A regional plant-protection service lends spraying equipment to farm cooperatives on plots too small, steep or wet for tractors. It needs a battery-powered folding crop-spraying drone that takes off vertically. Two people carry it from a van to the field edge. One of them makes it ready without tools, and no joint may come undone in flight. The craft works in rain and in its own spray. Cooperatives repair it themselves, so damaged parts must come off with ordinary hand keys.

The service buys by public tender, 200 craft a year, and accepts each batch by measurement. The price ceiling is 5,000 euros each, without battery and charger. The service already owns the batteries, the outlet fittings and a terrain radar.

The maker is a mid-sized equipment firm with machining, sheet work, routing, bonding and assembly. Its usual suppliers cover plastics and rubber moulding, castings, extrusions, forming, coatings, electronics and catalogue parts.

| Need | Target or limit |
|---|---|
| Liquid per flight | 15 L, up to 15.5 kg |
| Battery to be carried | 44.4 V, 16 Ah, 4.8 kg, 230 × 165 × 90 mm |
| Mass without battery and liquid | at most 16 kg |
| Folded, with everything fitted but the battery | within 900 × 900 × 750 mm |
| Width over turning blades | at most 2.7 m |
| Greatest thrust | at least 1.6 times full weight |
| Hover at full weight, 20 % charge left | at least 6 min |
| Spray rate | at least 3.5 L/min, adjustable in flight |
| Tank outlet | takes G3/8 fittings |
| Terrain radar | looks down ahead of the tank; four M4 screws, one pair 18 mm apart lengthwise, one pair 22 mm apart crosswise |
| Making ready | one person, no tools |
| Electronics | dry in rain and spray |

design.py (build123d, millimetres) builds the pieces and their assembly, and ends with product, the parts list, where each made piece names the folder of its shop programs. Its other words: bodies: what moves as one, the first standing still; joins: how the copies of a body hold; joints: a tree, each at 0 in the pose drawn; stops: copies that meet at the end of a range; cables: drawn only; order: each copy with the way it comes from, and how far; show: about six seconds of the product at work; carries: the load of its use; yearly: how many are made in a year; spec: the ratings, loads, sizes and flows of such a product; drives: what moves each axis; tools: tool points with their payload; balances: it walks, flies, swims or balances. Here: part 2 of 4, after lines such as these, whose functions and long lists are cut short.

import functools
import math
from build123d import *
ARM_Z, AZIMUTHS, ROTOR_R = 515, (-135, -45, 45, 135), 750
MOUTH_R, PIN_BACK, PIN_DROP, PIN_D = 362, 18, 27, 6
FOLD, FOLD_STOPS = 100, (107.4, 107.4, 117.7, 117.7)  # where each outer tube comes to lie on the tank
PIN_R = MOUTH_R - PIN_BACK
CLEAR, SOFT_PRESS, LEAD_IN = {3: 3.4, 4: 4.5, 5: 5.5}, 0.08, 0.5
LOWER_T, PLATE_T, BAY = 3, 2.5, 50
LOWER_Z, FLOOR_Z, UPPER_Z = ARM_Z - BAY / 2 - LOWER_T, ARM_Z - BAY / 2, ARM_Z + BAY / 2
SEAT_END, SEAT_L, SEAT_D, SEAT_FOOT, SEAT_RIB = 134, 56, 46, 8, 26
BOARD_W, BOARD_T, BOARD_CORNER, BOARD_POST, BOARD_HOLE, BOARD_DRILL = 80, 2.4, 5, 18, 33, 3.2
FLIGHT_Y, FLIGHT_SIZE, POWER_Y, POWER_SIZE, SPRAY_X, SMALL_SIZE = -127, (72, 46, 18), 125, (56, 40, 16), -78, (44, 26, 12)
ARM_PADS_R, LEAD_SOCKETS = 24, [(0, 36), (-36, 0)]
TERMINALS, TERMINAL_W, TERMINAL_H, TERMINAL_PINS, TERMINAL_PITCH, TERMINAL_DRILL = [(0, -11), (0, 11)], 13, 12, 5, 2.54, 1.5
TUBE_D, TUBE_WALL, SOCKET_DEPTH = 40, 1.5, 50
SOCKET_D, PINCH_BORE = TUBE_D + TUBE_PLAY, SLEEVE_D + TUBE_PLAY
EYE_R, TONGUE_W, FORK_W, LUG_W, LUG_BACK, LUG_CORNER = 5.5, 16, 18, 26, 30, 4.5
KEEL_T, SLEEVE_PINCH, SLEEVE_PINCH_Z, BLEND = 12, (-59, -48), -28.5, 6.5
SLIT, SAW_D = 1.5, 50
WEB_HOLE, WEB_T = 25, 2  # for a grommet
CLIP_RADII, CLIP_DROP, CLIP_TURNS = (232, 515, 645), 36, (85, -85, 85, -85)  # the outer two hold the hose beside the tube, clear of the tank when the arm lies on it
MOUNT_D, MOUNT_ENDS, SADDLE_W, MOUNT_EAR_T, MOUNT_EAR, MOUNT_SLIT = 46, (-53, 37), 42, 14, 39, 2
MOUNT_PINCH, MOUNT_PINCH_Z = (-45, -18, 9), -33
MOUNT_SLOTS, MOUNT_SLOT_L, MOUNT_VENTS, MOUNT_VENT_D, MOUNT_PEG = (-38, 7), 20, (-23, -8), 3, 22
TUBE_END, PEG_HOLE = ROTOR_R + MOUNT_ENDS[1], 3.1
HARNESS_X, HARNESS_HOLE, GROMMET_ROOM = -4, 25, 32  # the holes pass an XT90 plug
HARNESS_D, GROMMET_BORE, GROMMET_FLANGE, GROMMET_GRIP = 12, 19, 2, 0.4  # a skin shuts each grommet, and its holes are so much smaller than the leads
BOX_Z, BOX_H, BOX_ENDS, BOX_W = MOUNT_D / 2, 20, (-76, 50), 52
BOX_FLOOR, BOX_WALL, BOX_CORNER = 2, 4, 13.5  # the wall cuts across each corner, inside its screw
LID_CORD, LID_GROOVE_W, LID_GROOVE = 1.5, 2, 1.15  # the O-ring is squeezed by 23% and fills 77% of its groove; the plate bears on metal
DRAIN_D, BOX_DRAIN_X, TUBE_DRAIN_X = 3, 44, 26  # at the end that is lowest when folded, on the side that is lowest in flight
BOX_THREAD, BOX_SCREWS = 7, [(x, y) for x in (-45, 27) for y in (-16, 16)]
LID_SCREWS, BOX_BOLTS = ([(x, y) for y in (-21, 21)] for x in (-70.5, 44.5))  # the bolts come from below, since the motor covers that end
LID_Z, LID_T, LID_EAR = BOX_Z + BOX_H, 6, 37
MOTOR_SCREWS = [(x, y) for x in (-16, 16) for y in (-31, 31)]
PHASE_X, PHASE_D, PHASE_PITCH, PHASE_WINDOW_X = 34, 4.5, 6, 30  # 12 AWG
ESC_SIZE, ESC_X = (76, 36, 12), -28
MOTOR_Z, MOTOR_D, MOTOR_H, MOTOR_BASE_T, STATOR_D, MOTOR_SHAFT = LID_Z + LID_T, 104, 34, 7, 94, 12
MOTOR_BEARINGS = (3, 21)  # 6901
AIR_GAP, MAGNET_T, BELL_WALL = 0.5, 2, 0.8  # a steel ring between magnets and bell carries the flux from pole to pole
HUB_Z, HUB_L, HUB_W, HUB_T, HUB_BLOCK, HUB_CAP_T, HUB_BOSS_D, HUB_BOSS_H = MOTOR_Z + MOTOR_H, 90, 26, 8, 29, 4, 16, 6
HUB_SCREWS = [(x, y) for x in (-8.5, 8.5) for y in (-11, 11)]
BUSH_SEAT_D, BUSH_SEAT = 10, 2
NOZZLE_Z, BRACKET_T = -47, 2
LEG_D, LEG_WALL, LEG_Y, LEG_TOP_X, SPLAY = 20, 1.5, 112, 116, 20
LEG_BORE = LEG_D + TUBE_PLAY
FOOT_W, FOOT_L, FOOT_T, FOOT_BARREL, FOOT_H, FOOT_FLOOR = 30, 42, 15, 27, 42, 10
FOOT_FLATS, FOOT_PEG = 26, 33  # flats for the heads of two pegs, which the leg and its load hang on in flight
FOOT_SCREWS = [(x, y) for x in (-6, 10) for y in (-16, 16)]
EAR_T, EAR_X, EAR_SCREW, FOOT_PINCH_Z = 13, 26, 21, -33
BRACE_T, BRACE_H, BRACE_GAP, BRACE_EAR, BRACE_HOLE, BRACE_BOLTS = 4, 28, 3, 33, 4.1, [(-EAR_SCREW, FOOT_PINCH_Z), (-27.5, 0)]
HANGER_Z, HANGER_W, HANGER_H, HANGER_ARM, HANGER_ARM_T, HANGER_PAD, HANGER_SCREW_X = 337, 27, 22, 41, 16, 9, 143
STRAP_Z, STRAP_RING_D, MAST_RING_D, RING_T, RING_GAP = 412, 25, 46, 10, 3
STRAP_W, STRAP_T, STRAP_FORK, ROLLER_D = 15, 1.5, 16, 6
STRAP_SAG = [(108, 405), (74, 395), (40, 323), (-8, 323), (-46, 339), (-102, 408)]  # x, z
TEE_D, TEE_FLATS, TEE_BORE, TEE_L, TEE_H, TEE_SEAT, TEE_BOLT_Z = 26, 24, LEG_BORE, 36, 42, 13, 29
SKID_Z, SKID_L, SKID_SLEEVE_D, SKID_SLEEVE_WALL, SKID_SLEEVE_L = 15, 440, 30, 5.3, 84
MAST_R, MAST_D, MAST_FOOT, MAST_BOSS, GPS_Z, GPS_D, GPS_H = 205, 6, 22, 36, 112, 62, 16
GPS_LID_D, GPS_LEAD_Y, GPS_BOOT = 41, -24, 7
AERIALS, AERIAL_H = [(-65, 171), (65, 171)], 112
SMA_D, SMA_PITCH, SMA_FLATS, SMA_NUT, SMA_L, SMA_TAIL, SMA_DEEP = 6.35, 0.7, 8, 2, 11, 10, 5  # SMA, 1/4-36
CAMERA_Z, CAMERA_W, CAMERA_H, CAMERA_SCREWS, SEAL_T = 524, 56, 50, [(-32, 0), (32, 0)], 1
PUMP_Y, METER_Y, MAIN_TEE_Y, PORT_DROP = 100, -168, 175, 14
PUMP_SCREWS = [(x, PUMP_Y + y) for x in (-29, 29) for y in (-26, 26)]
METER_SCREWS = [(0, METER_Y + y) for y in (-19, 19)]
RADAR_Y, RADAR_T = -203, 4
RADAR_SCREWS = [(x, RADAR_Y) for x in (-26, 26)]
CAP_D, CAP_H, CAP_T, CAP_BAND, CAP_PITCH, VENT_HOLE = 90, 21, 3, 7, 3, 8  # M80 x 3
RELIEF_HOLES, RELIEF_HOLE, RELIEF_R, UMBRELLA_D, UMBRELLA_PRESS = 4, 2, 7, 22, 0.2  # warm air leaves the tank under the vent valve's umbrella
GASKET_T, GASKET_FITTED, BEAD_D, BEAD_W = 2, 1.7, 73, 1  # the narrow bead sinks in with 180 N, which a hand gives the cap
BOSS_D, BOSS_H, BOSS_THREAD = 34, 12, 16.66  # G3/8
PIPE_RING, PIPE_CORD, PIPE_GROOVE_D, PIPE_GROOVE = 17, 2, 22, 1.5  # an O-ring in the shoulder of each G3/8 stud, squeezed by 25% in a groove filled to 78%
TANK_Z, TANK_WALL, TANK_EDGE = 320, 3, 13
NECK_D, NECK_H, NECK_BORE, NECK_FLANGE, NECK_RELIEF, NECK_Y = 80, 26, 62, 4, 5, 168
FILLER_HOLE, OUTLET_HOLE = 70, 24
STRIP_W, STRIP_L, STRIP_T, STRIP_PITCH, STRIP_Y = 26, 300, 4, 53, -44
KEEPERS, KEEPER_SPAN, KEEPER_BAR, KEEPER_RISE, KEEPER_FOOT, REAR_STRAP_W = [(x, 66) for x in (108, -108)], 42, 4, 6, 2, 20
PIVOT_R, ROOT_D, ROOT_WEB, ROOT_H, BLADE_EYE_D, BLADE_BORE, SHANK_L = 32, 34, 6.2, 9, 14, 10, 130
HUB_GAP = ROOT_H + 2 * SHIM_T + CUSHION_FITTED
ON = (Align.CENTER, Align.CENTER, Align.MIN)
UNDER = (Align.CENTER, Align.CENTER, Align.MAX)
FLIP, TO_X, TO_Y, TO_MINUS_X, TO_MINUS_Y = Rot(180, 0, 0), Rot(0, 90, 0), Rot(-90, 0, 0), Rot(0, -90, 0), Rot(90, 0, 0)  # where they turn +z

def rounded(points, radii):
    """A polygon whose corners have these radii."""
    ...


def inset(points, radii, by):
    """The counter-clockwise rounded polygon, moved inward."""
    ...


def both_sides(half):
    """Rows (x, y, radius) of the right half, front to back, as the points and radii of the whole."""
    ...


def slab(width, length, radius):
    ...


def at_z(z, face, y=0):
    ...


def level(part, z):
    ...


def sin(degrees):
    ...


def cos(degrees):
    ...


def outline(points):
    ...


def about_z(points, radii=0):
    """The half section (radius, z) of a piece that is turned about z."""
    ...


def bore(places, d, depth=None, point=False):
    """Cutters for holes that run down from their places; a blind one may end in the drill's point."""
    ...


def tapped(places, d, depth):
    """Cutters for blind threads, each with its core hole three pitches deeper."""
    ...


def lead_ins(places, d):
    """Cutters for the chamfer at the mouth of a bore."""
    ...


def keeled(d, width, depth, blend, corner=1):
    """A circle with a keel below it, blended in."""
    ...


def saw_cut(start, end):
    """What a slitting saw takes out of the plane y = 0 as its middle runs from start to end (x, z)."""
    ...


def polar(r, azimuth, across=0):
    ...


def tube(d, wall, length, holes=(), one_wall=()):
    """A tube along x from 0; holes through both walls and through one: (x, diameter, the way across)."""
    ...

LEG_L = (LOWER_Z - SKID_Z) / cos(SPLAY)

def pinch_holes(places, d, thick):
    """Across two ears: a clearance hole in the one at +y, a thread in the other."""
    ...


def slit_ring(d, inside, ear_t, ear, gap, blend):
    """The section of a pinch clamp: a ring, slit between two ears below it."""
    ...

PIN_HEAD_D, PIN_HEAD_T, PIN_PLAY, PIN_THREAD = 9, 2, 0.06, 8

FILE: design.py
PIN_KEY, PIN_KEY_DEPTH, PIN_PILOT, PIN_PILOT_DEPTH = 3, 2.5, 3.1, 3.5


def make_hinge_pin():
    """From under its head down; a screw in its far end draws it up to the fork."""
    shank, head = (PIN_D - PIN_PLAY) / 2, PIN_HEAD_D / 2
    with BuildPart() as pin:
        revolve(about_z([(0, PIN_HEAD_T), (head - 0.5, PIN_HEAD_T), (head, PIN_HEAD_T - 0.5), (head, 0), (shank, 0), (shank, 0.5 - LUG_W), (shank - 0.3, 0.2 - LUG_W), (0, 0.2 - LUG_W)]), Axis.Z)
        add(tapped([Pos(0, 0, 0.2 - LUG_W) * FLIP], 4, PIN_THREAD) + bore([(0, 0, PIN_HEAD_T)], PIN_PILOT, PIN_PILOT_DEPTH, True), mode=Mode.SUBTRACT)
        with BuildSketch(Plane.XY.offset(PIN_HEAD_T)):  # a key holds it while the screw is tightened
            RegularPolygon(PIN_KEY / 2, 6, major_radius=False)
        extrude(amount=-PIN_KEY_DEPTH, mode=Mode.SUBTRACT)
    return pin.part


# ---------------------------------------------------------------- arm ends
def mount_section(gap=MOUNT_SLIT, inside=SOCKET_D):
    ring = slit_ring(MOUNT_D, inside, MOUNT_EAR_T, MOUNT_EAR, gap, 3)
    with BuildSketch() as section:
        add(ring)
        add(rounded([(SADDLE_W / 2, 0), (SADDLE_W / 2, BOX_Z), (-SADDLE_W / 2, BOX_Z), (-SADDLE_W / 2, 0)], [0, 1, 1, 0]))
        Circle(inside / 2, mode=Mode.SUBTRACT)
    return section.sketch.face()


def make_motor_mount():
    section = mount_section()
    with BuildPart() as mount:
        extrude(Plane.YZ.offset(MOUNT_ENDS[0]) * section, MOUNT_ENDS[1] - MOUNT_ENDS[0], dir=(1, 0, 0))
        with BuildSketch(Plane.XZ):
            with Locations(*((x, 0) for x in MOUNT_SLOTS)):
                SlotOverall(MOUNT_SLOT_L, 3, rotation=90)
            with Locations(*((x, 0) for x in MOUNT_VENTS)):
                Circle(MOUNT_VENT_D / 2)
        extrude(amount=MOUNT_D, both=True, mode=Mode.SUBTRACT)
        add(bore([Pos(MOUNT_PEG, 0, 0) * TO_Y], 3), mode=Mode.SUBTRACT)  # two pegs set the rotor's axis upright and its radius
        add(pinch_holes([(x, MOUNT_PINCH_Z) for x in MOUNT_PINCH], 4, MOUNT_EAR_T), mode=Mode.SUBTRACT)
        add(tapped([(x, y, BOX_Z) for x, y in BOX_SCREWS], 3, BOX_THREAD) + bore([(HARNESS_X, 0, BOX_Z)], GROMMET_ROOM, BOX_Z), mode=Mode.SUBTRACT)
        add(lead_ins([Pos(MOUNT_ENDS[0], 0, 0) * TO_MINUS_X], SOCKET_D), mode=Mode.SUBTRACT)
    return mount.part


def box_rim(by):
    """What lies this far or further inside the box's wall."""
    (x0, x1), y, n = BOX_ENDS, BOX_W / 2, BOX_CORNER
    return inset([(x1 - n, -y), (x1, n - y), (x1, y - n), (x1 - n, y), (x0 + n, y), (x0, y - n), (x0, n - y), (x0 + n, -y)], [2 * BOX_WALL] * 8, by)


def lid_groove():
    return box_rim((BOX_WALL - LID_GROOVE_W) / 2) - box_rim((BOX_WALL + LID_GROOVE_W) / 2)


def make_controller_box():
    groove = lid_groove()
    with BuildPart() as box:
        extrude(slab(BOX_ENDS[1] - BOX_ENDS[0], BOX_W, 3).moved(Pos(sum(BOX_ENDS) / 2, 0)), BOX_H)
        extrude(at_z(BOX_FLOOR, box_rim(BOX_WALL)), BOX_H, mode=Mode.SUBTRACT)
        extrude(at_z(BOX_H - LID_GROOVE, groove), LID_GROOVE, mode=Mode.SUBTRACT)
        add(bore(BOX_SCREWS, CLEAR[3]) + bore([(HARNESS_X, 0)], HARNESS_HOLE) + bore([(BOX_DRAIN_X, 0)], DRAIN_D), mode=Mode.SUBTRACT)
        add(tapped([(x, y, BOX_H) for x, y in LID_SCREWS], 3, 7.5) + bore(BOX_BOLTS, CLEAR[3]), mode=Mode.SUBTRACT)
    return box.part


def lid_outline():
    (x0, x1), y = BOX_ENDS, BOX_W / 2 + 1
    side = [(x0, y, 5), (-32, y, 6), (-22, LID_EAR, 5), (22, LID_EAR, 5), (32, y, 6), (x1, y, 4)]
    rows = [*((x, -v, r) for x, v, r in side), *reversed(side)]
    return rounded([r[:2] for r in rows], [r[2] for r in rows])


SINK_D = 6.8


def make_motor_plate():
    with BuildPart() as plate:
        extrude(lid_outline(), LID_T)
        add(bore(MOTOR_SCREWS, CLEAR[4]) + bore(BOX_BOLTS, 3) + bore([(PHASE_WINDOW_X, 0)], HARNESS_HOLE), mode=Mode.SUBTRACT)
        add(bore([Pos(PHASE_WINDOW_X, 0, LID_T), Pos(PHASE_WINDOW_X, 0) * FLIP], GROMMET_ROOM, (LID_T - WEB_T) / 2), mode=Mode.SUBTRACT)  # the grommet lies flush
        with Locations(*((x, y, LID_T) for x, y in LID_SCREWS)):
            CounterSinkHole(CLEAR[3] / 2, SINK_D / 2, counter_sink_angle=90)
    return plate.part


def make_hub():
    with BuildPart() as hub:
        with BuildSketch():
            SlotOverall(HUB_L, HUB_W, rotation=90)
        extrude(amount=HUB_T)
        Box(HUB_W, HUB_BLOCK, HUB_T + HUB_GAP, align=ON)
        add(bore(HUB_SCREWS, CLEAR[3]) + bore([(0, 0)], MOTOR_SHAFT) + bore([(0, y) for y in (-PIVOT_R, PIVOT_R)], 5), mode=Mode.SUBTRACT)
        add(bore([(0, y, HUB_T) for y in (-PIVOT_R, PIVOT_R)], BUSH_SEAT_D, BUSH_SEAT) + lead_ins([FLIP], MOTOR_SHAFT), mode=Mode.SUBTRACT)
    return hub.part


def make_hub_cap():
    with BuildPart() as cap:
        with BuildSketch():
            SlotOverall(HUB_L, HUB_W, rotation=90)
        extrude(amount=HUB_CAP_T)
        Cylinder(HUB_BOSS_D / 2, HUB_CAP_T + HUB_BOSS_H, align=ON)
        chamfer(level(cap.part, HUB_CAP_T + HUB_BOSS_H), 2)
        add(bore(HUB_SCREWS, CLEAR[3]) + bore([(0, y) for y in (-PIVOT_R, 0, PIVOT_R)], CLEAR[5]), mode=Mode.SUBTRACT)
        add(bore([Pos(0, y, 0) * FLIP for y in (-PIVOT_R, PIVOT_R)], BUSH_SEAT_D, BUSH_SEAT), mode=Mode.SUBTRACT)
    return cap.part


BUSH_D, BUSH_BORE, BUSH_L = BUSH_SEAT_D - 0.05, CLEAR[5], HUB_GAP + 2 * BUSH_SEAT  # seated in hub and cap, it takes the blade's pull off the screw


def make_blade_bush():
    with BuildPart() as bush:
        revolve(about_z([(BUSH_BORE / 2, 0), (BUSH_D / 2 - 0.3, 0), (BUSH_D / 2, 0.3), (BUSH_D / 2, BUSH_L - 0.3), (BUSH_D / 2 - 0.3, BUSH_L), (BUSH_BORE / 2, BUSH_L)]), Axis.Z)
    return bush.part


BRACKET_W, BRACKET_X, BRACKET_FOOT, BRACKET_BEND = 39, sum(MOUNT_PINCH[1:]) / 2, 8, 2
BRACKET_TOP = MOUNT_PINCH_Z + 5.5


def make_nozzle_bracket():
    y, z, t, r = MOUNT_EAR_T / 2, NOZZLE_Z, BRACKET_T, BRACKET_BEND
    with BuildPart() as bracket:
        section = rounded([(-BRACKET_FOOT, z), (y + t, z), (y + t, BRACKET_TOP), (y, BRACKET_TOP), (y, z + t), (-BRACKET_FOOT, z + t)], [0, r + t, 0, 0, r, 0])
        extrude(Plane.YZ.offset(BRACKET_X) * section, BRACKET_W / 2, both=True)
        add(bore([Pos(x, 0, MOUNT_PINCH_Z) * TO_Y for x in MOUNT_PINCH[1:]], CLEAR[4]) + bore([(0, 0, z + t)], CLEAR[4], t), mode=Mode.SUBTRACT)
    return bracket.part


# ---------------------------------------------------------------- landing gear; z runs up the leg, x outward
LEVEL = Rot(0, SPLAY, 0)  # from the leg's axes back to the craft's
FOOT_SAW = [(-EAR_X - 6, -FOOT_H - SAW_D / 2), (-EAR_X - 6, -FOOT_T - 6)]  # the slit runs as deep as the bore, so that it closes on the leg


def make_leg():
    length = LEG_L - FOOT_FLOOR - TEE_SEAT
    return tube(LEG_D, LEG_WALL, length, [(length + TEE_SEAT - TEE_BOLT_Z, 4.1, Pos()), *((down - FOOT_FLOOR, PEG_HOLE, TO_Y) for down in (FOOT_PEG, HANGER_DOWN))])


def make_skid():
    return tube(LEG_D, LEG_WALL, SKID_L, [(SKID_L / 2 + y, 4.1, TO_Y) for y in (-LEG_Y, LEG_Y)])


def make_skid_sleeve():
    return tube(SKID_SLEEVE_D, SKID_SLEEVE_WALL, SKID_SLEEVE_L)


def foot_outline():
    x, y, e = FOOT_W / 2, FOOT_L / 2, EAR_T / 2
    return rounded([(-x, y), (-x, e), (-BRACE_EAR, e), (-BRACE_EAR, -e), (-x, -e), (-x, -y), (x, -y), (x, y)], [4, BLEND, 1, 1, BLEND, 4, 4, 4])


def foot_barrel():
    with BuildSketch() as barrel:
        add(keeled(FOOT_BARREL, EAR_T, EAR_X, BLEND).rotate(Axis.Z, -90))
        Rectangle(2 * BRACE_EAR, FOOT_FLATS, mode=Mode.INTERSECT)
    return barrel.sketch.face()


def make_leg_socket():
    barrel = foot_barrel()
    with BuildPart() as socket:
        extrude(at_z(-FOOT_H, barrel), FOOT_H - FOOT_T, dir=(0, 0, 1))
        extrude(at_z(-FOOT_T, foot_outline()), 2 * FOOT_T)
        with Locations(LEVEL):
            Box(100, 100, 40, align=ON, mode=Mode.SUBTRACT)
        add(bore([Pos(0, 0, -FOOT_H) * FLIP], LEG_BORE, FOOT_H - FOOT_FLOOR) + lead_ins([Pos(0, 0, -FOOT_H) * FLIP], LEG_BORE), mode=Mode.SUBTRACT)
        add(saw_cut(*FOOT_SAW), mode=Mode.SUBTRACT)
        add(bore([Pos(0, 0, -FOOT_PEG) * TO_Y], 3), mode=Mode.SUBTRACT)
        add(bore([Pos(x, 0, z) * TO_Y for x, z in BRACE_BOLTS], CLEAR[4]) + tapped([LEVEL * Pos(x, y) for x, y in FOOT_SCREWS], 4, 8.7), mode=Mode.SUBTRACT)
    return socket.part


def brace_holes():
    return [(side * (LEG_TOP_X + u), v) for u, v in (polar(x, SPLAY, z) for x, z in BRACE_BOLTS) for side in (1, -1)]


def make_leg_brace():
    """Flat, as cut: x across the craft, y up from the lower plate. It takes the legs' splay and sway, 20 N m at each end, off the plate."""
    beside = lambda x, z: polar(x, SPLAY, z)
    end = [(LEG_TOP_X + u, v, r) for (u, v), r in ((beside(-28, -39), 4), (beside(-15.5, -39), 5), (beside(-15.5, -23), 3), (beside(-22, -17), 3))]
    top = LEG_TOP_X - (22 - BRACE_GAP * sin(SPLAY)) / cos(SPLAY)
    with BuildPart() as brace:
        with BuildSketch():
            add(rounded(*both_sides([(LEG_TOP_X - 34, -BRACE_GAP - BRACE_H, 15), *end, (top, -BRACE_GAP, 2)])))
            with Locations(*brace_holes()):
                Circle(BRACE_HOLE / 2, mode=Mode.SUBTRACT)
        extrude(amount=BRACE_T / 2, both=True)
    return brace.part


HANGER_DOWN = (LOWER_Z - HANGER_Z) / cos(SPLAY)
HANGER_SCREW = LEVEL * Pos(HANGER_SCREW_X - LEG_TOP_X - HANGER_DOWN * sin(SPLAY), 0, TANK_Z - HANGER_Z)


def hanger_outline():
    w, e, a = HANGER_W / 2, EAR_T / 2, HANGER_ARM_T / 2
    side = [(-HANGER_ARM, a, 0), (-w, a, 3.2), (-w, w, 2), (w, w, 2), (w, e, 3.2), (EAR_X, e, 1)]
    rows = [*((x, -y, r) for x, y, r in side), *reversed(side)]
    return rounded([r[:2] for r in rows], [r[2] for r in rows])


def hanger_profile():
    """Seen from the side, (x, z): the arm ends in a level pad that the tank hangs from."""
    h, root = HANGER_H / 2, -HANGER_W / 2 - 4
    pad = lambda x, above=0: (TANK_Z + above - HANGER_Z - x * sin(SPLAY)) / cos(SPLAY)
    heel = (TANK_Z - HANGER_Z + h * cos(SPLAY)) / sin(SPLAY)
    tip = 1 - HANGER_ARM
    return rounded([(heel, -h), (EAR_X + 1, -h), (EAR_X + 1, h), (root, h), (root, pad(root, HANGER_PAD)), (tip + 3, pad(tip + 3, HANGER_PAD)), (tip, pad(tip))], [0, 0, 0, 0, 3.2, 1, 1])


def make_tank_hanger():
    with BuildPart() as hanger:
        extrude(hanger_outline(), HANGER_H / 2, both=True)
        extrude(Plane.XZ * hanger_profile(), HANGER_W, both=True, mode=Mode.INTERSECT)
        Box(EAR_X + 1, SLIT, HANGER_H, align=(Align.MIN, Align.CENTER, Align.CENTER), mode=Mode.SUBTRACT)
        add(bore([(0, 0)], LEG_BORE) + bore([Pos(EAR_SCREW, 0, 0) * TO_Y], CLEAR[4]) + bore([HANGER_SCREW], 5) + bore([TO_Y], 3), mode=Mode.SUBTRACT)
        add(lead_ins([Pos(0, 0, HANGER_H / 2)], LEG_BORE), mode=Mode.SUBTRACT)
    return hanger.part


def make_skid_tee():
    """The skid runs along y through the origin."""
    r = TEE_D / 2
    with BuildPart() as tee:
        extrude(Plane.XZ * rounded([(r, -r), (r, r), (-r, r), (-r, -r)], [r, 0, 0, r]), TEE_L / 2, both=True)
        Cylinder(r - 0.5, TEE_H, align=ON)
        Box(TEE_FLATS, TEE_L, 2 * TEE_H, mode=Mode.INTERSECT)  # flats for the bolts' heads and nuts
        add(bore([TO_Y], TEE_BORE) + bore([(0, 0, TEE_H)], TEE_BORE, TEE_H - TEE_SEAT), mode=Mode.SUBTRACT)
        add(bore([Pos(0, 0, z) * TO_X for z in (0, TEE_BOLT_Z)], 4.1), mode=Mode.SUBTRACT)
        add(lead_ins([*across(0, TEE_L / 2), Pos(0, 0, TEE_H)], TEE_BORE), mode=Mode.SUBTRACT)
    return tee.part


def ring_screw(d):
    """How far below a small ring's middle its pinch screw lies."""
    return d / 2 + 6


def make_mast_clamp():
    """Lying flat, its ears toward -y; the socket for the mast stands out opposite them."""
    d = MAST_RING_D
    section, tower = slit_ring(d, SOCKET_D, EAR_T, ring_screw(d) + 4, RING_GAP, 3.2), keeled(d, 12, MAST_BOSS, 3.2, 2).rotate(Axis.Z, 180)
    with BuildPart() as ring:
        with BuildSketch():
            add(tower)
            Rectangle(d, d, align=(Align.CENTER, Align.MAX), mode=Mode.SUBTRACT)
            Circle(SOCKET_D / 2, mode=Mode.SUBTRACT)
            add(section)
        extrude(amount=RING_T / 2, both=True)
        at = [Pos(EAR_T / 2, -ring_screw(d)) * TO_X]
        add(bore(at, CLEAR[3], EAR_T / 2) + bore(at, 3, EAR_T) + lead_ins([Pos(0, 0, RING_T / 2)], SOCKET_D), mode=Mode.SUBTRACT)
        add(bore([Pos(0, MAST_BOSS) * TO_Y], MAST_D + 0.1, MAST_BOSS - MAST_FOOT - 2, True), mode=Mode.SUBTRACT)
    return ring.part


def strap_ring_outline():
    r, ear = STRAP_RING_D / 2, ring_screw(STRAP_RING_D) + 4
    return rounded([(r, -ear), (r, r), (-r, r), (-r, -ear)], [1, r, r, 1])


STRAP_SCREW = Pos(STRAP_RING_D / 2, -ring_screw(STRAP_RING_D)) * TO_X


def make_strap_ring():
    """A fork round the leg, set to the battery's height; the screw that pinches it carries the strap between its ears."""
    with BuildPart() as ring:
        with BuildSketch():
            add(strap_ring_outline())
            Circle(LEG_BORE / 2, mode=Mode.SUBTRACT)
            Rectangle(STRAP_FORK, STRAP_RING_D, align=(Align.CENTER, Align.MAX), mode=Mode.SUBTRACT)
        extrude(amount=RING_T / 2, both=True)
        add(bore([STRAP_SCREW], CLEAR[3], STRAP_RING_D / 2) + bore([STRAP_SCREW], 3) + lead_ins([Pos(0, 0, RING_T / 2)], LEG_BORE), mode=Mode.SUBTRACT)
    return ring.part


def make_mast():
    return tube(MAST_D, 1, GPS_Z + 8 - MAST_FOOT - 2)


# ---------------------------------------------------------------- fittings of the tank
def make_battery_strip():
    with BuildPart() as strip:
        extrude(slab(STRIP_W + SOFT_PRESS, STRIP_L + SOFT_PRESS, 2), STRIP_T)
    return strip.part


def strap(points, pin, width, thick):
    """A band through these points (x, z), with an eye round a pin at each end. Each end is laid back on the band and hooks into it"""
    eye = pin / 2 + SOFT_PRESS
    with BuildPart() as band:
        with BuildSketch(Plane.XZ):
            with BuildLine():
                FilletPolyline(*points, radius=20) if len(points) > 2 else Line(*points)
            trace(line_width=thick)
            with Locations(points[0], points[-1]):
                Circle(eye + STRAP_T)
                Circle(eye, mode=Mode.SUBTRACT)
        extrude(amount=width / 2, both=True)
    return band.part


def make_front_strap():
    """Slack, between the rings on the front legs."""
    right, left = ((ring * STRAP_SCREW).position for ring in STRAP_RINGS)
    return strap([(right.X, right.Z), *STRAP_SAG, (left.X, left.Z)], ROLLER_D, STRAP_W, STRAP_T)


def make_rear_strap():
    """Over the battery it pulls from the tank's top, and so presses down with nearly twice its tension."""
    return strap([(x, KEEPER_RISE) for x, _ in KEEPERS], KEEPER_BAR, REAR_STRAP_W, 2 * STRAP_T)


def make_strap_keeper():
    """A footman loop; its bar lies along y."""
    half, post = REAR_STRAP_W / 2 + 1, KEEPER_BAR + 1
    with BuildPart() as keeper:
        with BuildSketch():
            SlotCenterToCenter(KEEPER_SPAN, 10, rotation=90)
            Rectangle(10, 2 * half, mode=Mode.SUBTRACT)
            with GridLocations(1, KEEPER_SPAN, 1, 2):
                Circle(CLEAR[4] / 2, mode=Mode.SUBTRACT)
        extrude(amount=KEEPER_FOOT)
        with GridLocations(1, 2 * half + post, 1, 2):
            Box(post, post, KEEPER_RISE + post / 2, align=ON)
        with Locations(Pos(0, 0, KEEPER_RISE) * TO_Y):
            Cylinder(KEEPER_BAR / 2, 2 * half + post)
    return keeper.part


def make_filler_neck():
    """Spin-welded into the tank's top, which it meets at z = 0."""
    thread, inside, spigot, relief, bead = NECK_D / 2, NECK_BORE / 2, FILLER_HOLE / 2, NECK_FLANGE + NECK_RELIEF, (BEAD_D - BEAD_W) / 2
    with BuildPart() as neck:
        revolve(about_z([(inside, -TANK_WALL), (spigot, -TANK_WALL), (spigot, 0), (CAP_D / 2, 0), (CAP_D / 2, NECK_FLANGE), (thread - 2, NECK_FLANGE), (thread - 2, relief), (thread, relief),
                         (thread, NECK_H - 3), (bead + BEAD_W, NECK_H), (bead, NECK_H), (bead - 1, NECK_H - 1), (inside, NECK_H - 1)]), Axis.Z)
    return neck.part


def make_tank_cap():
    """Its mouth is z = 0."""
    outer, thread, roof = CAP_D / 2, NECK_D / 2, CAP_H - CAP_T
    with BuildPart() as cap:
        revolve(about_z([(thread, 0), (outer, 0), (outer, CAP_H - 2), (outer - 2, CAP_H), (VENT_HOLE / 2, CAP_H), (VENT_HOLE / 2, roof), (thread + 0.2, roof), (thread + 0.2, roof - 6), (thread, roof - 6)]), Axis.Z)
        with Locations((0, 0, CAP_BAND)):
            with PolarLocations(outer + 3.5, 12):
                Cylinder(5, CAP_H, align=ON, mode=Mode.SUBTRACT)
        with PolarLocations(RELIEF_R, RELIEF_HOLES):
            Hole(RELIEF_HOLE / 2)
    return cap.part


def make_cap_gasket():
    with BuildPart() as gasket:
        with BuildSketch():
            Circle(NECK_D / 2 + 0.2 + SOFT_PRESS / 2)
            Circle(NECK_D / 2 - 7, mode=Mode.SUBTRACT)
        extrude(amount=GASKET_T)
    return gasket.part


def make_outlet_boss():
    """Spin-welded into the sump, which it meets at z = 0."""
    with BuildPart() as boss:
        revolve(about_z([(BOSS_THREAD / 2, -BOSS_H), (BOSS_D / 2 - 1, -BOSS_H), (BOSS_D / 2, 1 - BOSS_H), (BOSS_D / 2, 0), (OUTLET_HOLE / 2, 0), (OUTLET_HOLE / 2, TANK_WALL), (BOSS_THREAD / 2, TANK_WALL)]), Axis.Z)
    return boss.part


RADAR_PLAN = [(21, -70, 20), (21, -38, 6), (30, -26, 6), (44, -22, 4), (44, 9, 4)]
RADAR_HOLES = [(0, -64), (11, -55), (0, -46), (-11, -55)]
RADAR_POCKET_W, RADAR_POCKET_Y, RADAR_POCKET = 10, -31, 1


def radar_pocket():
    return at_z(RADAR_T, slab(RADAR_POCKET_W, RADAR_POCKET_W, 2.5), RADAR_POCKET_Y)


def make_radar_bracket():
    with BuildPart() as bracket:
        extrude(rounded(*both_sides(RADAR_PLAN)), RADAR_T)
        extrude(radar_pocket(), -RADAR_POCKET, mode=Mode.SUBTRACT)
        add(bore([(x, 0) for x, _ in RADAR_SCREWS] + RADAR_HOLES, CLEAR[4]), mode=Mode.SUBTRACT)
    return bracket.part


# ---------------------------------------------------------------- bought: fasteners
@functools.cache
def screw(standard, d, length):
    head, key = {"ISO4762": {3: (5.5, 2.5), 4: (7, 3), 5: (8.5, 4), 6: (10, 5)}, "ISO7380": {3: (5.7, 2), 4: (7.6, 2.5), 5: (9.5, 3)}, "ISO10642": {3: (6.7, 2)}}[standard][d]
    r, top = head / 2, {"ISO4762": d, "ISO7380": 0.55 * d, "ISO10642": 0}[standard]
    shape = {"ISO4762": [(d / 2, 0), (r, 0), (r, 0.9 * d), (r - 0.1 * d, d)], "ISO7380": [(d / 2, 0), (r, 0), (r, 0.15 * top), (0.8 * r, 0.65 * top), (0.45 * r, top)], "ISO10642": [(d / 2, d / 2 - r), (r, 0)]}[standard]
    with BuildPart() as part:
        revolve(about_z([(0, -length), (d / 2, -length), *shape, (0, top)]), Axis.Z)
        with BuildSketch(Plane.XY.offset(top)):
            RegularPolygon(key / 2, 6, major_radius=False)
        extrude(amount=-0.4 * d, mode=Mode.SUBTRACT)
    return part.part


@functools.cache
def lock_nut(d):
    flats, body, high = {3: (5.5, 2.4, 4), 4: (7, 3.2, 5)}[d]
    with BuildPart() as nut:
        with BuildSketch():
            RegularPolygon(flats / 2, 6, major_radius=False)
        extrude(amount=body)
        Cylinder(flats / 2 - 0.3, high, align=ON)
        Hole(d / 2)
    return nut.part


@functools.cache
def washer(inside, outside, thick, start=0):
    with BuildPart() as part:
        with BuildSketch(Plane.XY.offset(start)):
            Circle(outside / 2)
            Circle(inside / 2, mode=Mode.SUBTRACT)
        extrude(amount=thick)
    return part.part


def turned(points, radii=0):
    with BuildPart() as part:
        revolve(about_z(points, radii), Axis.Z)
    return part.part


@functools.cache
def blind_rivet(grip):
    """4 mm, as set; what is left of the mandrel shuts its bore."""
    return turned([(0, 1), (1.2, 1), (1.2, 1.7), (2.7, 1.4), (4.2, 0.6), (4.2, 0), (2, 0), (2, -grip), (2.9, -grip - 0.6), (2.9, -grip - 2), (2.2, -grip - 4), (0, -grip - 4.5)], [0] * 9 + [1, 1, 0])


def make_board_post():
    with BuildPart() as post:
        with BuildSketch():
            RegularPolygon(2.75, 6, major_radius=False)
            Circle(1.5, mode=Mode.SUBTRACT)
        extrude(amount=BOARD_POST)
    return post.part


def o_ring(inside, cord):
    with BuildPart() as ring:
        Torus((inside + cord) / 2, cord / 2)
    return ring.part


def make_lid_seal():
    """An O-ring, as it lies in the groove of the controller's box."""
    path = box_rim(BOX_WALL / 2).outer_wire()
    with BuildPart() as seal:
        with BuildSketch(Plane(path @ 0, z_dir=path % 0)):
            Circle(LID_CORD / 2)
        sweep(path=path)
    return seal.part


@functools.cache
def grommet(hole, inside, outside, panel, flange=GROMMET_FLANGE):
    """The panel lies under z = 0."""
    a, b, c = inside / 2, hole / 2, outside / 2
    return turned([(a, flange), (a, -panel - flange), (c, -panel - flange), (c, -panel), (b, -panel), (b, 0), (c, 0), (c, flange)], [0.4, 0.4, 0.8, 0, 0, 0, 0, 0.8])


def sealing_grommet(skin, lead, places):
    """Split, so that it closes round leads that have their plugs. Its skin lies flush with the upper flange, where no liquid can stand."""
    ring = grommet(HARNESS_HOLE, GROMMET_BORE, GROMMET_ROOM - 1, WEB_T)
    with BuildPart() as seal:
        add(ring)
        with Locations((0, 0, GROMMET_FLANGE)):
            Cylinder(GROMMET_BORE / 2 + 1, skin, align=UNDER)
        add(bore(places, lead - GROMMET_GRIP), mode=Mode.SUBTRACT)
    return seal.part


PHASE_LEADS = [(PHASE_X - 0.5 - PHASE_WINDOW_X, n * PHASE_PITCH) for n in (-1, 0, 1)]
GLAND_D, GLAND_THREAD, GLAND_FLATS, GLAND_H, GLAND_NUT, LEAD_D, CORE_D = 25, 9, 30, 30, (32, 6), 16, 7  # M25 x 1.5


def make_gland():
    with BuildPart() as gland:
        revolve(about_z([(0, -GLAND_THREAD), (GLAND_D / 2, -GLAND_THREAD), (GLAND_D / 2, 0), (14.5, 0), (14.5, GLAND_H), (0, GLAND_H)], [0, 0, 0, 0, 5, 0]), Axis.Z)
        for z, high in ((0, 7.2), (8.2, 11)):  # body and dome nut
            with BuildSketch(Plane.XY.offset(z)):
                RegularPolygon(GLAND_FLATS / 2, 6, major_radius=False)
            extrude(amount=high)
        Hole(LEAD_D / 2)
    return gland.part


@functools.cache
def panel_nut(d, flats, thick):
    with BuildPart() as nut:
        with BuildSketch():
            RegularPolygon(flats / 2, 6, major_radius=False)
            Circle(d / 2, mode=Mode.SUBTRACT)
        extrude(amount=thick)
    return nut.part


def tube_plug(inside, outside, deep, head, edge, drain=0):
    """Its three ribs are 1 larger than the bore when free; they are drawn as fitted"""
    tip, root = (inside + SOFT_PRESS) / 2, inside / 2 - 1.2
    ribs = [p for z in (-deep / 4, -deep / 2, -3 * deep / 4) for p in ((root, z), (tip, z), (tip, z - 0.9), (root, z - 1.5))]
    points = [(drain / 2, head), (outside / 2, head), (outside / 2, 0), (root, 0), *ribs, (root, -deep), (root - 1.5, -deep), (root - 1.5, 0), (drain / 2, 0)]
    return turned(points, [0, edge] + [0] * (len(points) - 2))


def make_hose_clip():
    """A cable tie round the tube (along x), through a stand-off saddle for the hose."""
    with BuildPart() as clip:
        with BuildSketch(Plane.YZ):
            Circle(TUBE_D / 2 + 1.2)
            Rectangle(6, CLIP_DROP, align=(Align.CENTER, Align.MAX))
            with Locations((0, -CLIP_DROP)):
                Circle(6.5)
                Circle(4.3, mode=Mode.SUBTRACT)
            Circle(TUBE_D / 2, mode=Mode.SUBTRACT)
        extrude(amount=2.4, both=True)
    return clip.part


# ---------------------------------------------------------------- bought: the motor, from its mounting face up
def make_motor_base():
    with BuildPart() as base:
        revolve(about_z([(11, 0), (MOTOR_D / 2 - 11, 0), (MOTOR_D / 2 - 0.5, 5), (MOTOR_D / 2 - 0.5, MOTOR_BASE_T), (15, MOTOR_BASE_T), (15, 27), (12, 27), (12, MOTOR_BEARINGS[1]), (11, MOTOR_BEARINGS[1]),
                         (11, MOTOR_BEARINGS[0] + 6), (12, MOTOR_BEARINGS[0] + 6), (12, MOTOR_BEARINGS[0]), (11, MOTOR_BEARINGS[0])]), Axis.Z)
        with BuildSketch():
            with PolarLocations(44, 24):
                RectangleRounded(8, 8.5, 1.5)
            with PolarLocations(23, 6):
                RectangleRounded(14, 14, 4)
            with Locations((PHASE_X - 2, 0)):  # for its leads
                RectangleRounded(12, 17, 2)
        extrude(amount=MOTOR_BASE_T, mode=Mode.SUBTRACT)
        add(bore(MOTOR_SCREWS, 4), mode=Mode.SUBTRACT)
    return base.part


def make_motor_stator():
    with BuildPart() as stator:
        with BuildSketch(Plane.XY.offset(11)):
            Circle(34)
            with PolarLocations(33, 36):
                Rectangle(STATOR_D / 2 - 33.1, 5.2, align=(Align.MIN, Align.CENTER))
            Circle(15, mode=Mode.SUBTRACT)
        extrude(amount=16)
    return stator.part

def make_motor_magnets():
    with BuildPart() as magnets:
        with BuildSketch(Plane.XY.offset(11)):
            Circle(MOTOR_D / 2 - BELL_WALL)
            Circle(STATOR_D / 2 + AIR_GAP + MAGNET_T, mode=Mode.SUBTRACT)
            with PolarLocations(STATOR_D / 2 + AIR_GAP, 42):
                Rectangle(MAGNET_T + 0.3, 5.8, align=(Align.MIN, Align.CENTER))
        extrude(amount=16)
    return magnets.part


def make_motor_bell():
    r, s, top = MOTOR_D / 2, MOTOR_SHAFT / 2, HUB_T + HUB_GAP + MOTOR_H - 0.5
    with BuildPart() as bell:
        revolve(about_z([(0, 1), (s + 1.5, 1), (s + 1.5, 3), (s, 3), (s, 27), (s + 1.5, 27), (s + 1.5, 27.5), (20, 27.5), (22, MOTOR_H - 2.5), (r - BELL_WALL, MOTOR_H - 4), (r - BELL_WALL, MOTOR_BASE_T + 1), (r, MOTOR_BASE_T + 1),
                         (r, MOTOR_H - 3), (r - 2, MOTOR_H - 1.5), (22, MOTOR_H), (s - 0.02, MOTOR_H), (s - 0.02, top), (0, top)]), Axis.Z)
        with PolarLocations(36, 8):
            Cylinder(7, 2 * MOTOR_H, align=ON, mode=Mode.SUBTRACT)
        add(bore(HUB_SCREWS, 3) + bore([(0, 0, top)], 5, 12), mode=Mode.SUBTRACT)
    return bell.part


# ---------------------------------------------------------------- bought: electrics
# Plugs: width, thickness, length of the body and of the nose; their sprung contacts are drawn as a tight fit
XT90, PHASE_PLUG, CONTACT_GRIP = (21, 10.5, 16, 10), (21, 9, 10, 9), 0.02
# Each voltage and duty has a plug of its own, which enters no other's socket: 5 V signals, 12 V and video, flow meter, aerials, and the pump's 44.4 V with its speed signal
SIGNAL_PLUG, VIDEO_PLUG, METER_PLUG, AERIAL_PLUG, PUMP_PLUG = (9, 5, 7, 5), (11, 4, 7, 5), (8, 6, 7, 5), (7, 7, 7, 5), (14, 6, 12, 7)
POLE_W, POLE_PITCH = 3.6, 4.2  # of the pump's plug
SOCKET_START, SOCKET_MOUTH = ARM_PADS_R - 3, ARM_PADS_R + 24.5  # XT90PW


def keyed(width, thick, wall=0):
    """Two cut corners key a plug."""
    w, h = width / 2 - wall, thick / 2 - wall
    cut = h / 2
    return outline([(-w, -h), (w - cut, -h), (w, cut - h), (w, h - cut), (w - cut, h), (-w, h)])


def noses(plug, grip=0):
    """What enters the socket. The pump's plug has a sleeve round each pole, one square and two round."""
    if plug != PUMP_PLUG:
        return [keyed(*plug[:2], 1 + grip)]
    w = POLE_W - 2 * grip
    return [slab(w, w, 0).moved(Pos(-POLE_PITCH, 0)), *(Face(Wire.make_circle(w / 2)).moved(Pos(x, 0)) for x in (0, POLE_PITCH))]


@functools.cache
def keyed_plug(plug):
    """The socket's mouth is z = 0; the lead leaves upward."""
    width, thick, body, nose = plug
    with BuildPart() as part:
        extrude(keyed(width, thick), body)
        for face in noses(plug):
            extrude(face, -nose)
    return part.part


def sockets(ports):
    """Cutters for the mouths of these ports, each a plug and its place."""
    return [Solid.extrude(face, (0, 0, -plug[3] - 0.5)).moved(at) for plug, at in ports for face in noses(plug, CONTACT_GRIP)]


def make_case(length, width, high, ports):
    with BuildPart() as case:
        extrude(slab(length, width, 4), high)
        chamfer(level(case.part, high), 1)
        add(sockets(ports), mode=Mode.SUBTRACT)
    return case.part


# The sockets of each unit, in its own axes
FLIGHT_PORTS = [(SIGNAL_PLUG, Pos(11 * n, 9, FLIGHT_SIZE[2])) for n in (-1.5, 1.5, 0.5, -0.5, 2.5, -2.5)]  # four throttles, hub, spray module
POWER_PORTS = [*((plug, Pos(x, -POWER_SIZE[1] / 2, 8) * TO_MINUS_Y) for plug, x in ((SIGNAL_PLUG, 18), (VIDEO_PLUG, -14))),
               *((SIGNAL_PLUG, Pos(x, 16.5, POWER_SIZE[2])) for x in (14, -14))]  # flight controller, receiver, two satellite receivers
SPRAY_PORTS = [(plug, Pos(x, 0, SMALL_SIZE[2]) * Rot(0, 0, 90)) for plug, x in ((SIGNAL_PLUG, -16), (PUMP_PLUG, 12), (METER_PLUG, -8))]  # flight controller, pump, flow meter
RECEIVER_PORTS = [*((VIDEO_PLUG, Pos(x, -SMALL_SIZE[1] / 2, 6) * TO_MINUS_Y) for x in (-12, 8)),
                  *((AERIAL_PLUG, Pos(side * SMALL_SIZE[0] / 2, 2, 6) * turn * Rot(0, 0, 90)) for side, turn in ((1, TO_X), (-1, TO_MINUS_X)))]  # hub, camera, two aerials
CAMERA_PORTS = [(VIDEO_PLUG, FLIP)]
PHASE_PORT = Pos(ESC_SIZE[0] / 2, 0, ESC_SIZE[2] / 2 - 0.5) * TO_X * Rot(0, 0, 90)


def make_arm_socket():
    """Its mouth is z = 0."""
    with BuildPart() as socket:
        extrude(keyed(*XT90[:2]), SOCKET_START - SOCKET_MOUTH)
        add(sockets([(XT90, Pos())]), mode=Mode.SUBTRACT)
    return socket.part


def make_board_terminal():
    with BuildPart() as terminal:
        Box(TERMINAL_W, TERMINAL_W, TERMINAL_H, align=ON)
        add(bore([(0, 0, TERMINAL_H)], 6, TERMINAL_H - 2), mode=Mode.SUBTRACT)
    return terminal.part


LUG_PALM, LUG_T, LUG_TUBE, LUG_BARREL = 12, 2, 7.5, (13, 24)  # 16 mm2, M6


def make_lead_lug():
    """Its core leaves along x."""
    with BuildPart() as lug:
        extrude(rounded([(-LUG_PALM / 2, -LUG_PALM / 2), (LUG_BARREL[0] + 1, -LUG_PALM / 2), (LUG_BARREL[0] + 1, LUG_PALM / 2), (-LUG_PALM / 2, LUG_PALM / 2)], [LUG_PALM / 2, 3, 3, LUG_PALM / 2]), LUG_T)
        with Locations(Pos(LUG_BARREL[0], 0, LUG_TUBE / 2 + 0.1) * TO_X):
            Cylinder(LUG_TUBE / 2, LUG_BARREL[1] - LUG_BARREL[0], align=ON)
        add(bore([(0, 0)], 6.4), mode=Mode.SUBTRACT)
    return lug.part


M8_FLANGE, M8_FACE, M8_TAIL, M8_DEEP, M8_PLUG_L, M8_NUT = 2, 8, 10, 7, 36, (12, 2.5)  # M8 circular connector, A-coded


def make_tank_socket():
    """Fitted from inside the bay, so that its lead and plug pass no hole. The plate lies on z = 0, and the cable's plug comes from above."""
    return turned([(0, -M8_TAIL), (5, -M8_TAIL), (5, -M8_FLANGE), (6.5, -M8_FLANGE), (6.5, 0), (5, 0), (5, M8_FACE), (4, M8_FACE), (4, M8_FACE - M8_DEEP), (0, M8_FACE - M8_DEEP)])


def make_tank_plug():
    """Its ring lies on z = 0."""
    return turned([(0, 1 - M8_DEEP), (4, 1 - M8_DEEP), (4, 0), (5, 0), (5, 6), (6.2, 7), (6.2, M8_PLUG_L - 10), (3.5, M8_PLUG_L), (0, M8_PLUG_L)])


PLUG_W, PLUG_H, PLUG_L, PLUG_GRIP, BOOT_L = 36, 16, 28, 8, 38


def make_battery_plug():
    """Its mouth faces -y; it lies on z = 0."""
    with BuildPart() as plug:
        extrude(Plane.XZ * slab(PLUG_W, PLUG_H, 3).moved(Pos(0, PLUG_H / 2)), PLUG_L)
        with Locations((0, -PLUG_GRIP / 2, PLUG_H)):  # a sunk grip for the thumb
            Box(PLUG_W - 8, PLUG_GRIP - 2, 1, align=UNDER, mode=Mode.SUBTRACT)
        add(bore([Pos(x, -PLUG_L, PLUG_H / 2) * TO_MINUS_Y for x in (-8.5, 8.5)], 10, 18), mode=Mode.SUBTRACT)
    return plug.part


def make_plug_boot():
    with BuildPart() as boot:
        loft([Plane.XZ.offset(-y) * slab(w, PLUG_H, r).moved(Pos(0, PLUG_H / 2)) for y, w, r in ((0, PLUG_W, 3), (BOOT_L - 10, 26, 5), (BOOT_L, 19, 7.5))], ruled=True)
    return boot.part


def make_gps():
    r, lid = GPS_D / 2, GPS_LID_D / 2
    with BuildPart() as gps:
        revolve(about_z([(MAST_D / 2, -4), (7, -4), (8, 0), (r - 3, 0), (r, GPS_H / 2), (r - 6, GPS_H - 1), (lid + 1, GPS_H - 1), (lid + 1, GPS_H - 2.5), (lid, GPS_H - 2.5), (lid, GPS_H - 0.5), (0, GPS_H), (0, 8), (MAST_D / 2, 8)],
                        [0, 0, 0, 4, 6, 2, 0, 0, 0, 0, 0, 0, 0]), Axis.Z)
    return gps.part


def make_gps_boot():
    """Under the receiver's front edge, it guards the lead."""
    return turned([(0, 0), (3, 0), (3, -2), (2, -GPS_BOOT), (0, -GPS_BOOT)])


SMA_TOP = SMA_L - LOWER_T


def make_aerial():
    """The top of the lower plate is z = 0; it is screwed down on its socket."""
    foot = SMA_TOP - SMA_DEEP
    return turned([(0, SMA_TOP), (SMA_D / 2, SMA_TOP), (SMA_D / 2, foot), (5, foot), (5, 24), (4.4, 26), (3.2, AERIAL_H - 8), (3.8, AERIAL_H - 7), (3.8, AERIAL_H), (0, AERIAL_H)], [0, 0, 0, 0, 0, 0, 0, 0, 3, 0])


def make_aerial_socket():
    """It is pushed up through the plate, which lies on z = 0, so that its lead and plug pass neither that hole nor the nut."""
    with BuildPart() as socket:
        Cylinder(SMA_D / 2, SMA_L, align=ON)
        with BuildSketch():
            RegularPolygon(SMA_FLATS / 2, 6, major_radius=False)
        extrude(amount=-SMA_NUT)
        Cylinder(2, SMA_TAIL, align=UNDER)
    return socket.part


def make_camera():
    """On the canopy's nose: x across, y up, z forward."""
    with BuildPart() as camera:
        extrude(slab(CAMERA_W + 2, CAMERA_H, 3), 3)
        with BuildSketch():
            with GridLocations(1, CAMERA_H / 2 - 3, 1, 3):
                SlotOverall(CAMERA_W + 15, 7)
        extrude(amount=3)
        extrude(Plane.YZ * outline([(-23, 3), (23, 3), (20, 17), (18, 17), (17, 21), (19, 21), (11, 33), (8, 33), (6, 36), (3, 36), (3, 20), (-23, 20)]), CAMERA_W / 2, both=True)
        with Locations((0, -9, 20)):
            Cylinder(8, 12, align=ON)
            with GridLocations(36, 1, 2, 1):
                Cone(5, 7, 8, align=ON)
        add(bore([(x, y, 3) for x, y in CAMERA_SCREWS], CLEAR[3], 3) + sockets(CAMERA_PORTS), mode=Mode.SUBTRACT)
    return camera.part


def make_camera_hood():
    with BuildPart() as hood:
        extrude(Plane.YZ * rounded([(3, 20), (3, 36), (-5, 42), (-23, 36), (-23, 20)], [0, 0, 2, 2, 0]), CAMERA_W / 2, both=True)
        extrude(Plane.YZ * outline([(3, 20), (3, 34), (-5.3, 40.2), (-21.5, 34.8), (-21.5, 20)]), CAMERA_W / 2 - 1.5, both=True, mode=Mode.SUBTRACT)
    return hood.part


# ---------------------------------------------------------------- bought: spray circuit; each hangs down from z = 0
def make_pump():
    """123 x 73 x 52, lying along y, the head toward -y."""
    outside = [(0, -49), (8, -49), (8, -34), (25, -34), (25, -12), (23, -12), (23, 74), (2, 74)]
    room = [(2, 68.05), (4.02, 68.05), (4.02, 63), (19, 63), (19, -3), (4.02, -3), (4.02, -8.05), (0, -8.05)]  # with the rotor's bearings
    body = turned(outside + room).moved(Pos(0, -16, -27) * TO_Y * Rot(0, 0, 90))
    with BuildPart() as pump:
        extrude(slab(70, 64, 5), -3)
        Box(16, 50, 7, align=UNDER)
        add(body)
        with Locations(Pos(15, -39, -27) * TO_X):
            Cylinder(6.5, 23, align=ON)
        add(bore([(x, y - PUMP_Y) for x, y in PUMP_SCREWS], CLEAR[4], 3), mode=Mode.SUBTRACT)
    return pump.part


def make_pump_rotor():
    with BuildPart() as rotor:
        revolve(about_z([(0, -8), (4, -8), (4, 18), (18, 18), (18, 58), (4, 58), (4, 68), (0, 68)]), Axis.Z)
        with Locations((1.5, 0, 2)):
            Cylinder(9, 8)
    return rotor.part


def make_flow_meter():
    with BuildPart() as meter:
        extrude(slab(14, 48, 4), -3)
        Cylinder(14, 24, align=UNDER)
        with Locations(Pos(0, 0, -PORT_DROP) * TO_X):
            Cylinder(6.5, 56)
        add(bore([(x, y - METER_Y) for x, y in METER_SCREWS], CLEAR[4], 3), mode=Mode.SUBTRACT)
    return meter.part


TEE_PORT, TEE_LUG = 19, 12


def make_main_tee():
    """Its screw is at the origin; the run lies along x, the branch points to -y."""
    with BuildPart() as tee:
        Cylinder(4.5, PORT_DROP, align=UNDER)
        with Locations((0, -TEE_LUG, -PORT_DROP)):
            Cylinder(6.5, 2 * TEE_PORT, rotation=(0, 90, 0))
            with Locations(TO_MINUS_Y):
                Cylinder(6.5, TEE_PORT, align=ON)
            Box(6, TEE_LUG, 6, align=(Align.CENTER, Align.MIN, Align.MIN))
        add(bore([(0, 0)], CLEAR[4]), mode=Mode.SUBTRACT)
    return tee.part


def make_side_tee():
    """The run lies along y, the branch points down."""
    with BuildPart() as tee:
        Cylinder(4.5, PORT_DROP, align=UNDER)
        with Locations((0, 0, -PORT_DROP)):
            Cylinder(6, 2 * TEE_PORT, rotation=(90, 0, 0))
            Cylinder(5.8, TEE_PORT, align=UNDER)
        add(bore([(0, 0)], 4, 7), mode=Mode.SUBTRACT)
    return tee.part


PIPE_THREAD, VALVE_L, VALVE_BORE, VALVE_FLATS, VALVE_BALL, VALVE_BALL_Z, VALVE_STEM, VALVE_NECK, VALVE_H = 9, 34, 8, 24, 12.6, -12.5, 5, 17, 27
VALVE_AXIS = Pos(0, 0, VALVE_BALL_Z) * TO_X


def pipe_groove():
    """The cutter for the O-ring's groove in a stud's shoulder, z = 0."""
    return washer(BOSS_THREAD, PIPE_GROOVE_D, PIPE_GROOVE, -PIPE_GROOVE)


def make_outlet_valve():
    with BuildPart() as valve:
        revolve(about_z([(0, PIPE_THREAD), (BOSS_THREAD / 2, PIPE_THREAD), (BOSS_THREAD / 2, 0), (10, 0), (10, -VALVE_L), (0, -VALVE_L)]), Axis.Z)
        for z, high in ((0, 5), (11.5 - VALVE_L, 11.5)):  # two hexagons
            with BuildSketch(Plane.XY.offset(z)):
                RegularPolygon(VALVE_FLATS / 2, 6, major_radius=False)
            extrude(amount=-high)
        with Locations(VALVE_AXIS):
            Cylinder(VALVE_STEM, VALVE_NECK, align=ON)
            Cylinder(VALVE_STEM / 2 + 0.05, VALVE_H, align=ON, mode=Mode.SUBTRACT)
            Sphere(VALVE_BALL / 2 + 0.05, mode=Mode.SUBTRACT)
        add(bore([(0, 0)], VALVE_BORE) + bore([Pos(0, 0, -VALVE_L) * FLIP], BOSS_THREAD, PIPE_THREAD + 0.5) + [pipe_groove()], mode=Mode.SUBTRACT)
    return valve.part


def make_valve_handle():
    """With its stem and ball, open."""
    with BuildPart() as handle:
        with Locations(VALVE_AXIS):
            Sphere(VALVE_BALL / 2)
            Cylinder(VALVE_STEM / 2, VALVE_NECK + 1, align=ON)
        with BuildSketch(Plane(VALVE_AXIS).offset(VALVE_NECK + 0.3)):
            Circle(VALVE_STEM)
            SlotOverall(24, 5.5)
        extrude(amount=VALVE_H - VALVE_NECK - 0.3)
        add(bore([(0, 0)], VALVE_BORE), mode=Mode.SUBTRACT)
    return handle.part


ELBOW_DROP, ELBOW_PORT, ELBOW_H, ELBOW_BORE, BOWL_D, BOWL_L, BOWL_WALL, SCREEN_D = 12, 34, 22, 9, 44, 42, 2.5, 20


def make_outlet_elbow():
    """The strainer's head: the liquid comes down into the screen, and leaves from the bowl round it."""
    way_out = (SCREEN_D / 2 + BOWL_D / 2 - BOWL_WALL) / 2
    with BuildPart() as elbow:
        revolve(about_z([(0, PIPE_THREAD), (BOSS_THREAD / 2, PIPE_THREAD), (BOSS_THREAD / 2, 0), (PIPE_GROOVE_D / 2 + 2, 0), (PIPE_GROOVE_D / 2 + 2, -3), (BOWL_D / 2 + 2, -5), (BOWL_D / 2 + 2, -ELBOW_H), (0, -ELBOW_H)]), Axis.Z)
        with Locations(Pos(0, 0, -ELBOW_DROP) * TO_Y):
            Cylinder(8, ELBOW_PORT, align=ON)
        add(bore([(0, 0)], ELBOW_BORE) + [pipe_groove()], mode=Mode.SUBTRACT)
        add(bore([Pos(0, way_out, -ELBOW_H) * FLIP], ELBOW_BORE + 0.4, ELBOW_H - ELBOW_DROP + 5) + bore([Pos(0, ELBOW_PORT, -ELBOW_DROP) * TO_Y], ELBOW_BORE, ELBOW_PORT - way_out), mode=Mode.SUBTRACT)
    return elbow.part


def make_strainer():
    """It hangs between the head, z = 0, and the bowl's floor."""
    with BuildPart() as strainer:
        Cylinder(SCREEN_D / 2, BOWL_L - BOWL_WALL, align=UNDER)
        Hole(SCREEN_D / 2 - 0.5)
        with Locations((0, 0, -4)):
            with PolarLocations(SCREEN_D / 2, 4):
                Box(6, 11, BOWL_L - BOWL_WALL - 8, align=UNDER, mode=Mode.SUBTRACT)
    return strainer.part


def make_strainer_bowl():
    """It unscrews by hand; its thread and O-ring are left out"""
    r = BOWL_D / 2
    return turned([(r, 0), (r - BOWL_WALL, 0), (r - BOWL_WALL, BOWL_WALL - BOWL_L), (0, BOWL_WALL - BOWL_L), (0, -BOWL_L), (r, -BOWL_L)], [0, 0, 4, 0, 0, 6])


def make_vent_valve():
    """Snapped into the cap, whose top is z = 0: its duckbill lets air in as the tank empties, and its umbrella lets it out as the tank warms."""
    r, lip = VENT_HOLE / 2, UMBRELLA_D / 2
    duckbill = [(r - 1, 2), (r - 1, -8), (0.2, -14), (1, -14), (r, -8), (r + 1, -CAP_T - 1), (r + 1, -CAP_T), (r, -CAP_T), (r, 0), (r + 1, 0)]
    umbrella = [(r + 1, 1.2), (lip - 1, -UMBRELLA_PRESS), (lip, -UMBRELLA_PRESS), (lip, 0.4), (r + 1, 2)]
    return turned(duckbill + umbrella)


NOZZLE_PORT, NOZZLE_PORT_Z = 20, -8


def make_nozzle():
    with BuildPart() as nozzle:
        revolve(about_z([(2, 0), (7, 0), (7, -14), (9, -14), (9, -22), (5, -22), (4, -26), (0, -26), (0, -7), (2, -7)]), Axis.Z)
        with Locations((0, 0, -19)):
            Box(4, 26, 6)
        with Locations(Pos(-5, 0, NOZZLE_PORT_Z) * TO_MINUS_X):
            Cylinder(6, NOZZLE_PORT - 5, align=ON)
        with Locations((0, 0, -26)):
            Box(1, 8, 3, mode=Mode.SUBTRACT)
    return nozzle.part


# ---------------------------------------------------------------- where things stand
def each(frames, *places):
    return [frame * place for frame in frames for place in places or [Pos()]]


def spots(places, z, way=Pos()):
    return [Pos(x, y, z) * way for x, y in places]


def across(x, half, z=0):
    """Both ends of a hole across a piece, for two screws that face each other."""
    return Pos(x, half, z) * TO_Y, Pos(x, -half, z) * TO_MINUS_Y


def front(frame, x, y, z):
    """On the ear of a leg's clamp that faces the nose, or with a negative y the tail."""
    y *= -1 if frame.y_axis.direction.Y > 0 else 1
    return frame * Pos(x, y, z) * (TO_Y if y > 0 else TO_MINUS_Y)


ARMS = range(4)
ROOTS = [Rot(0, 0, azimuth) * Pos(0, 0, ARM_Z) for azimuth in AZIMUTHS]
FOLDED = each(ROOTS, Pos(PIN_R, 0, -PIN_DROP) * Rot(0, FOLD, 0) * Pos(-PIN_R, 0, PIN_DROP))
MOUTHS, KNUCKLES, ENDS = each(ROOTS, Pos(MOUTH_R, 0, 0)), each(FOLDED, Pos(MOUTH_R, 0, 0)), each(FOLDED, Pos(ROTOR_R, 0, 0))
SEATS = each(ROOTS, Pos(SEAT_END, 0, 0) * Rot(0, 0, 180) * Rot(90, 0, 0))
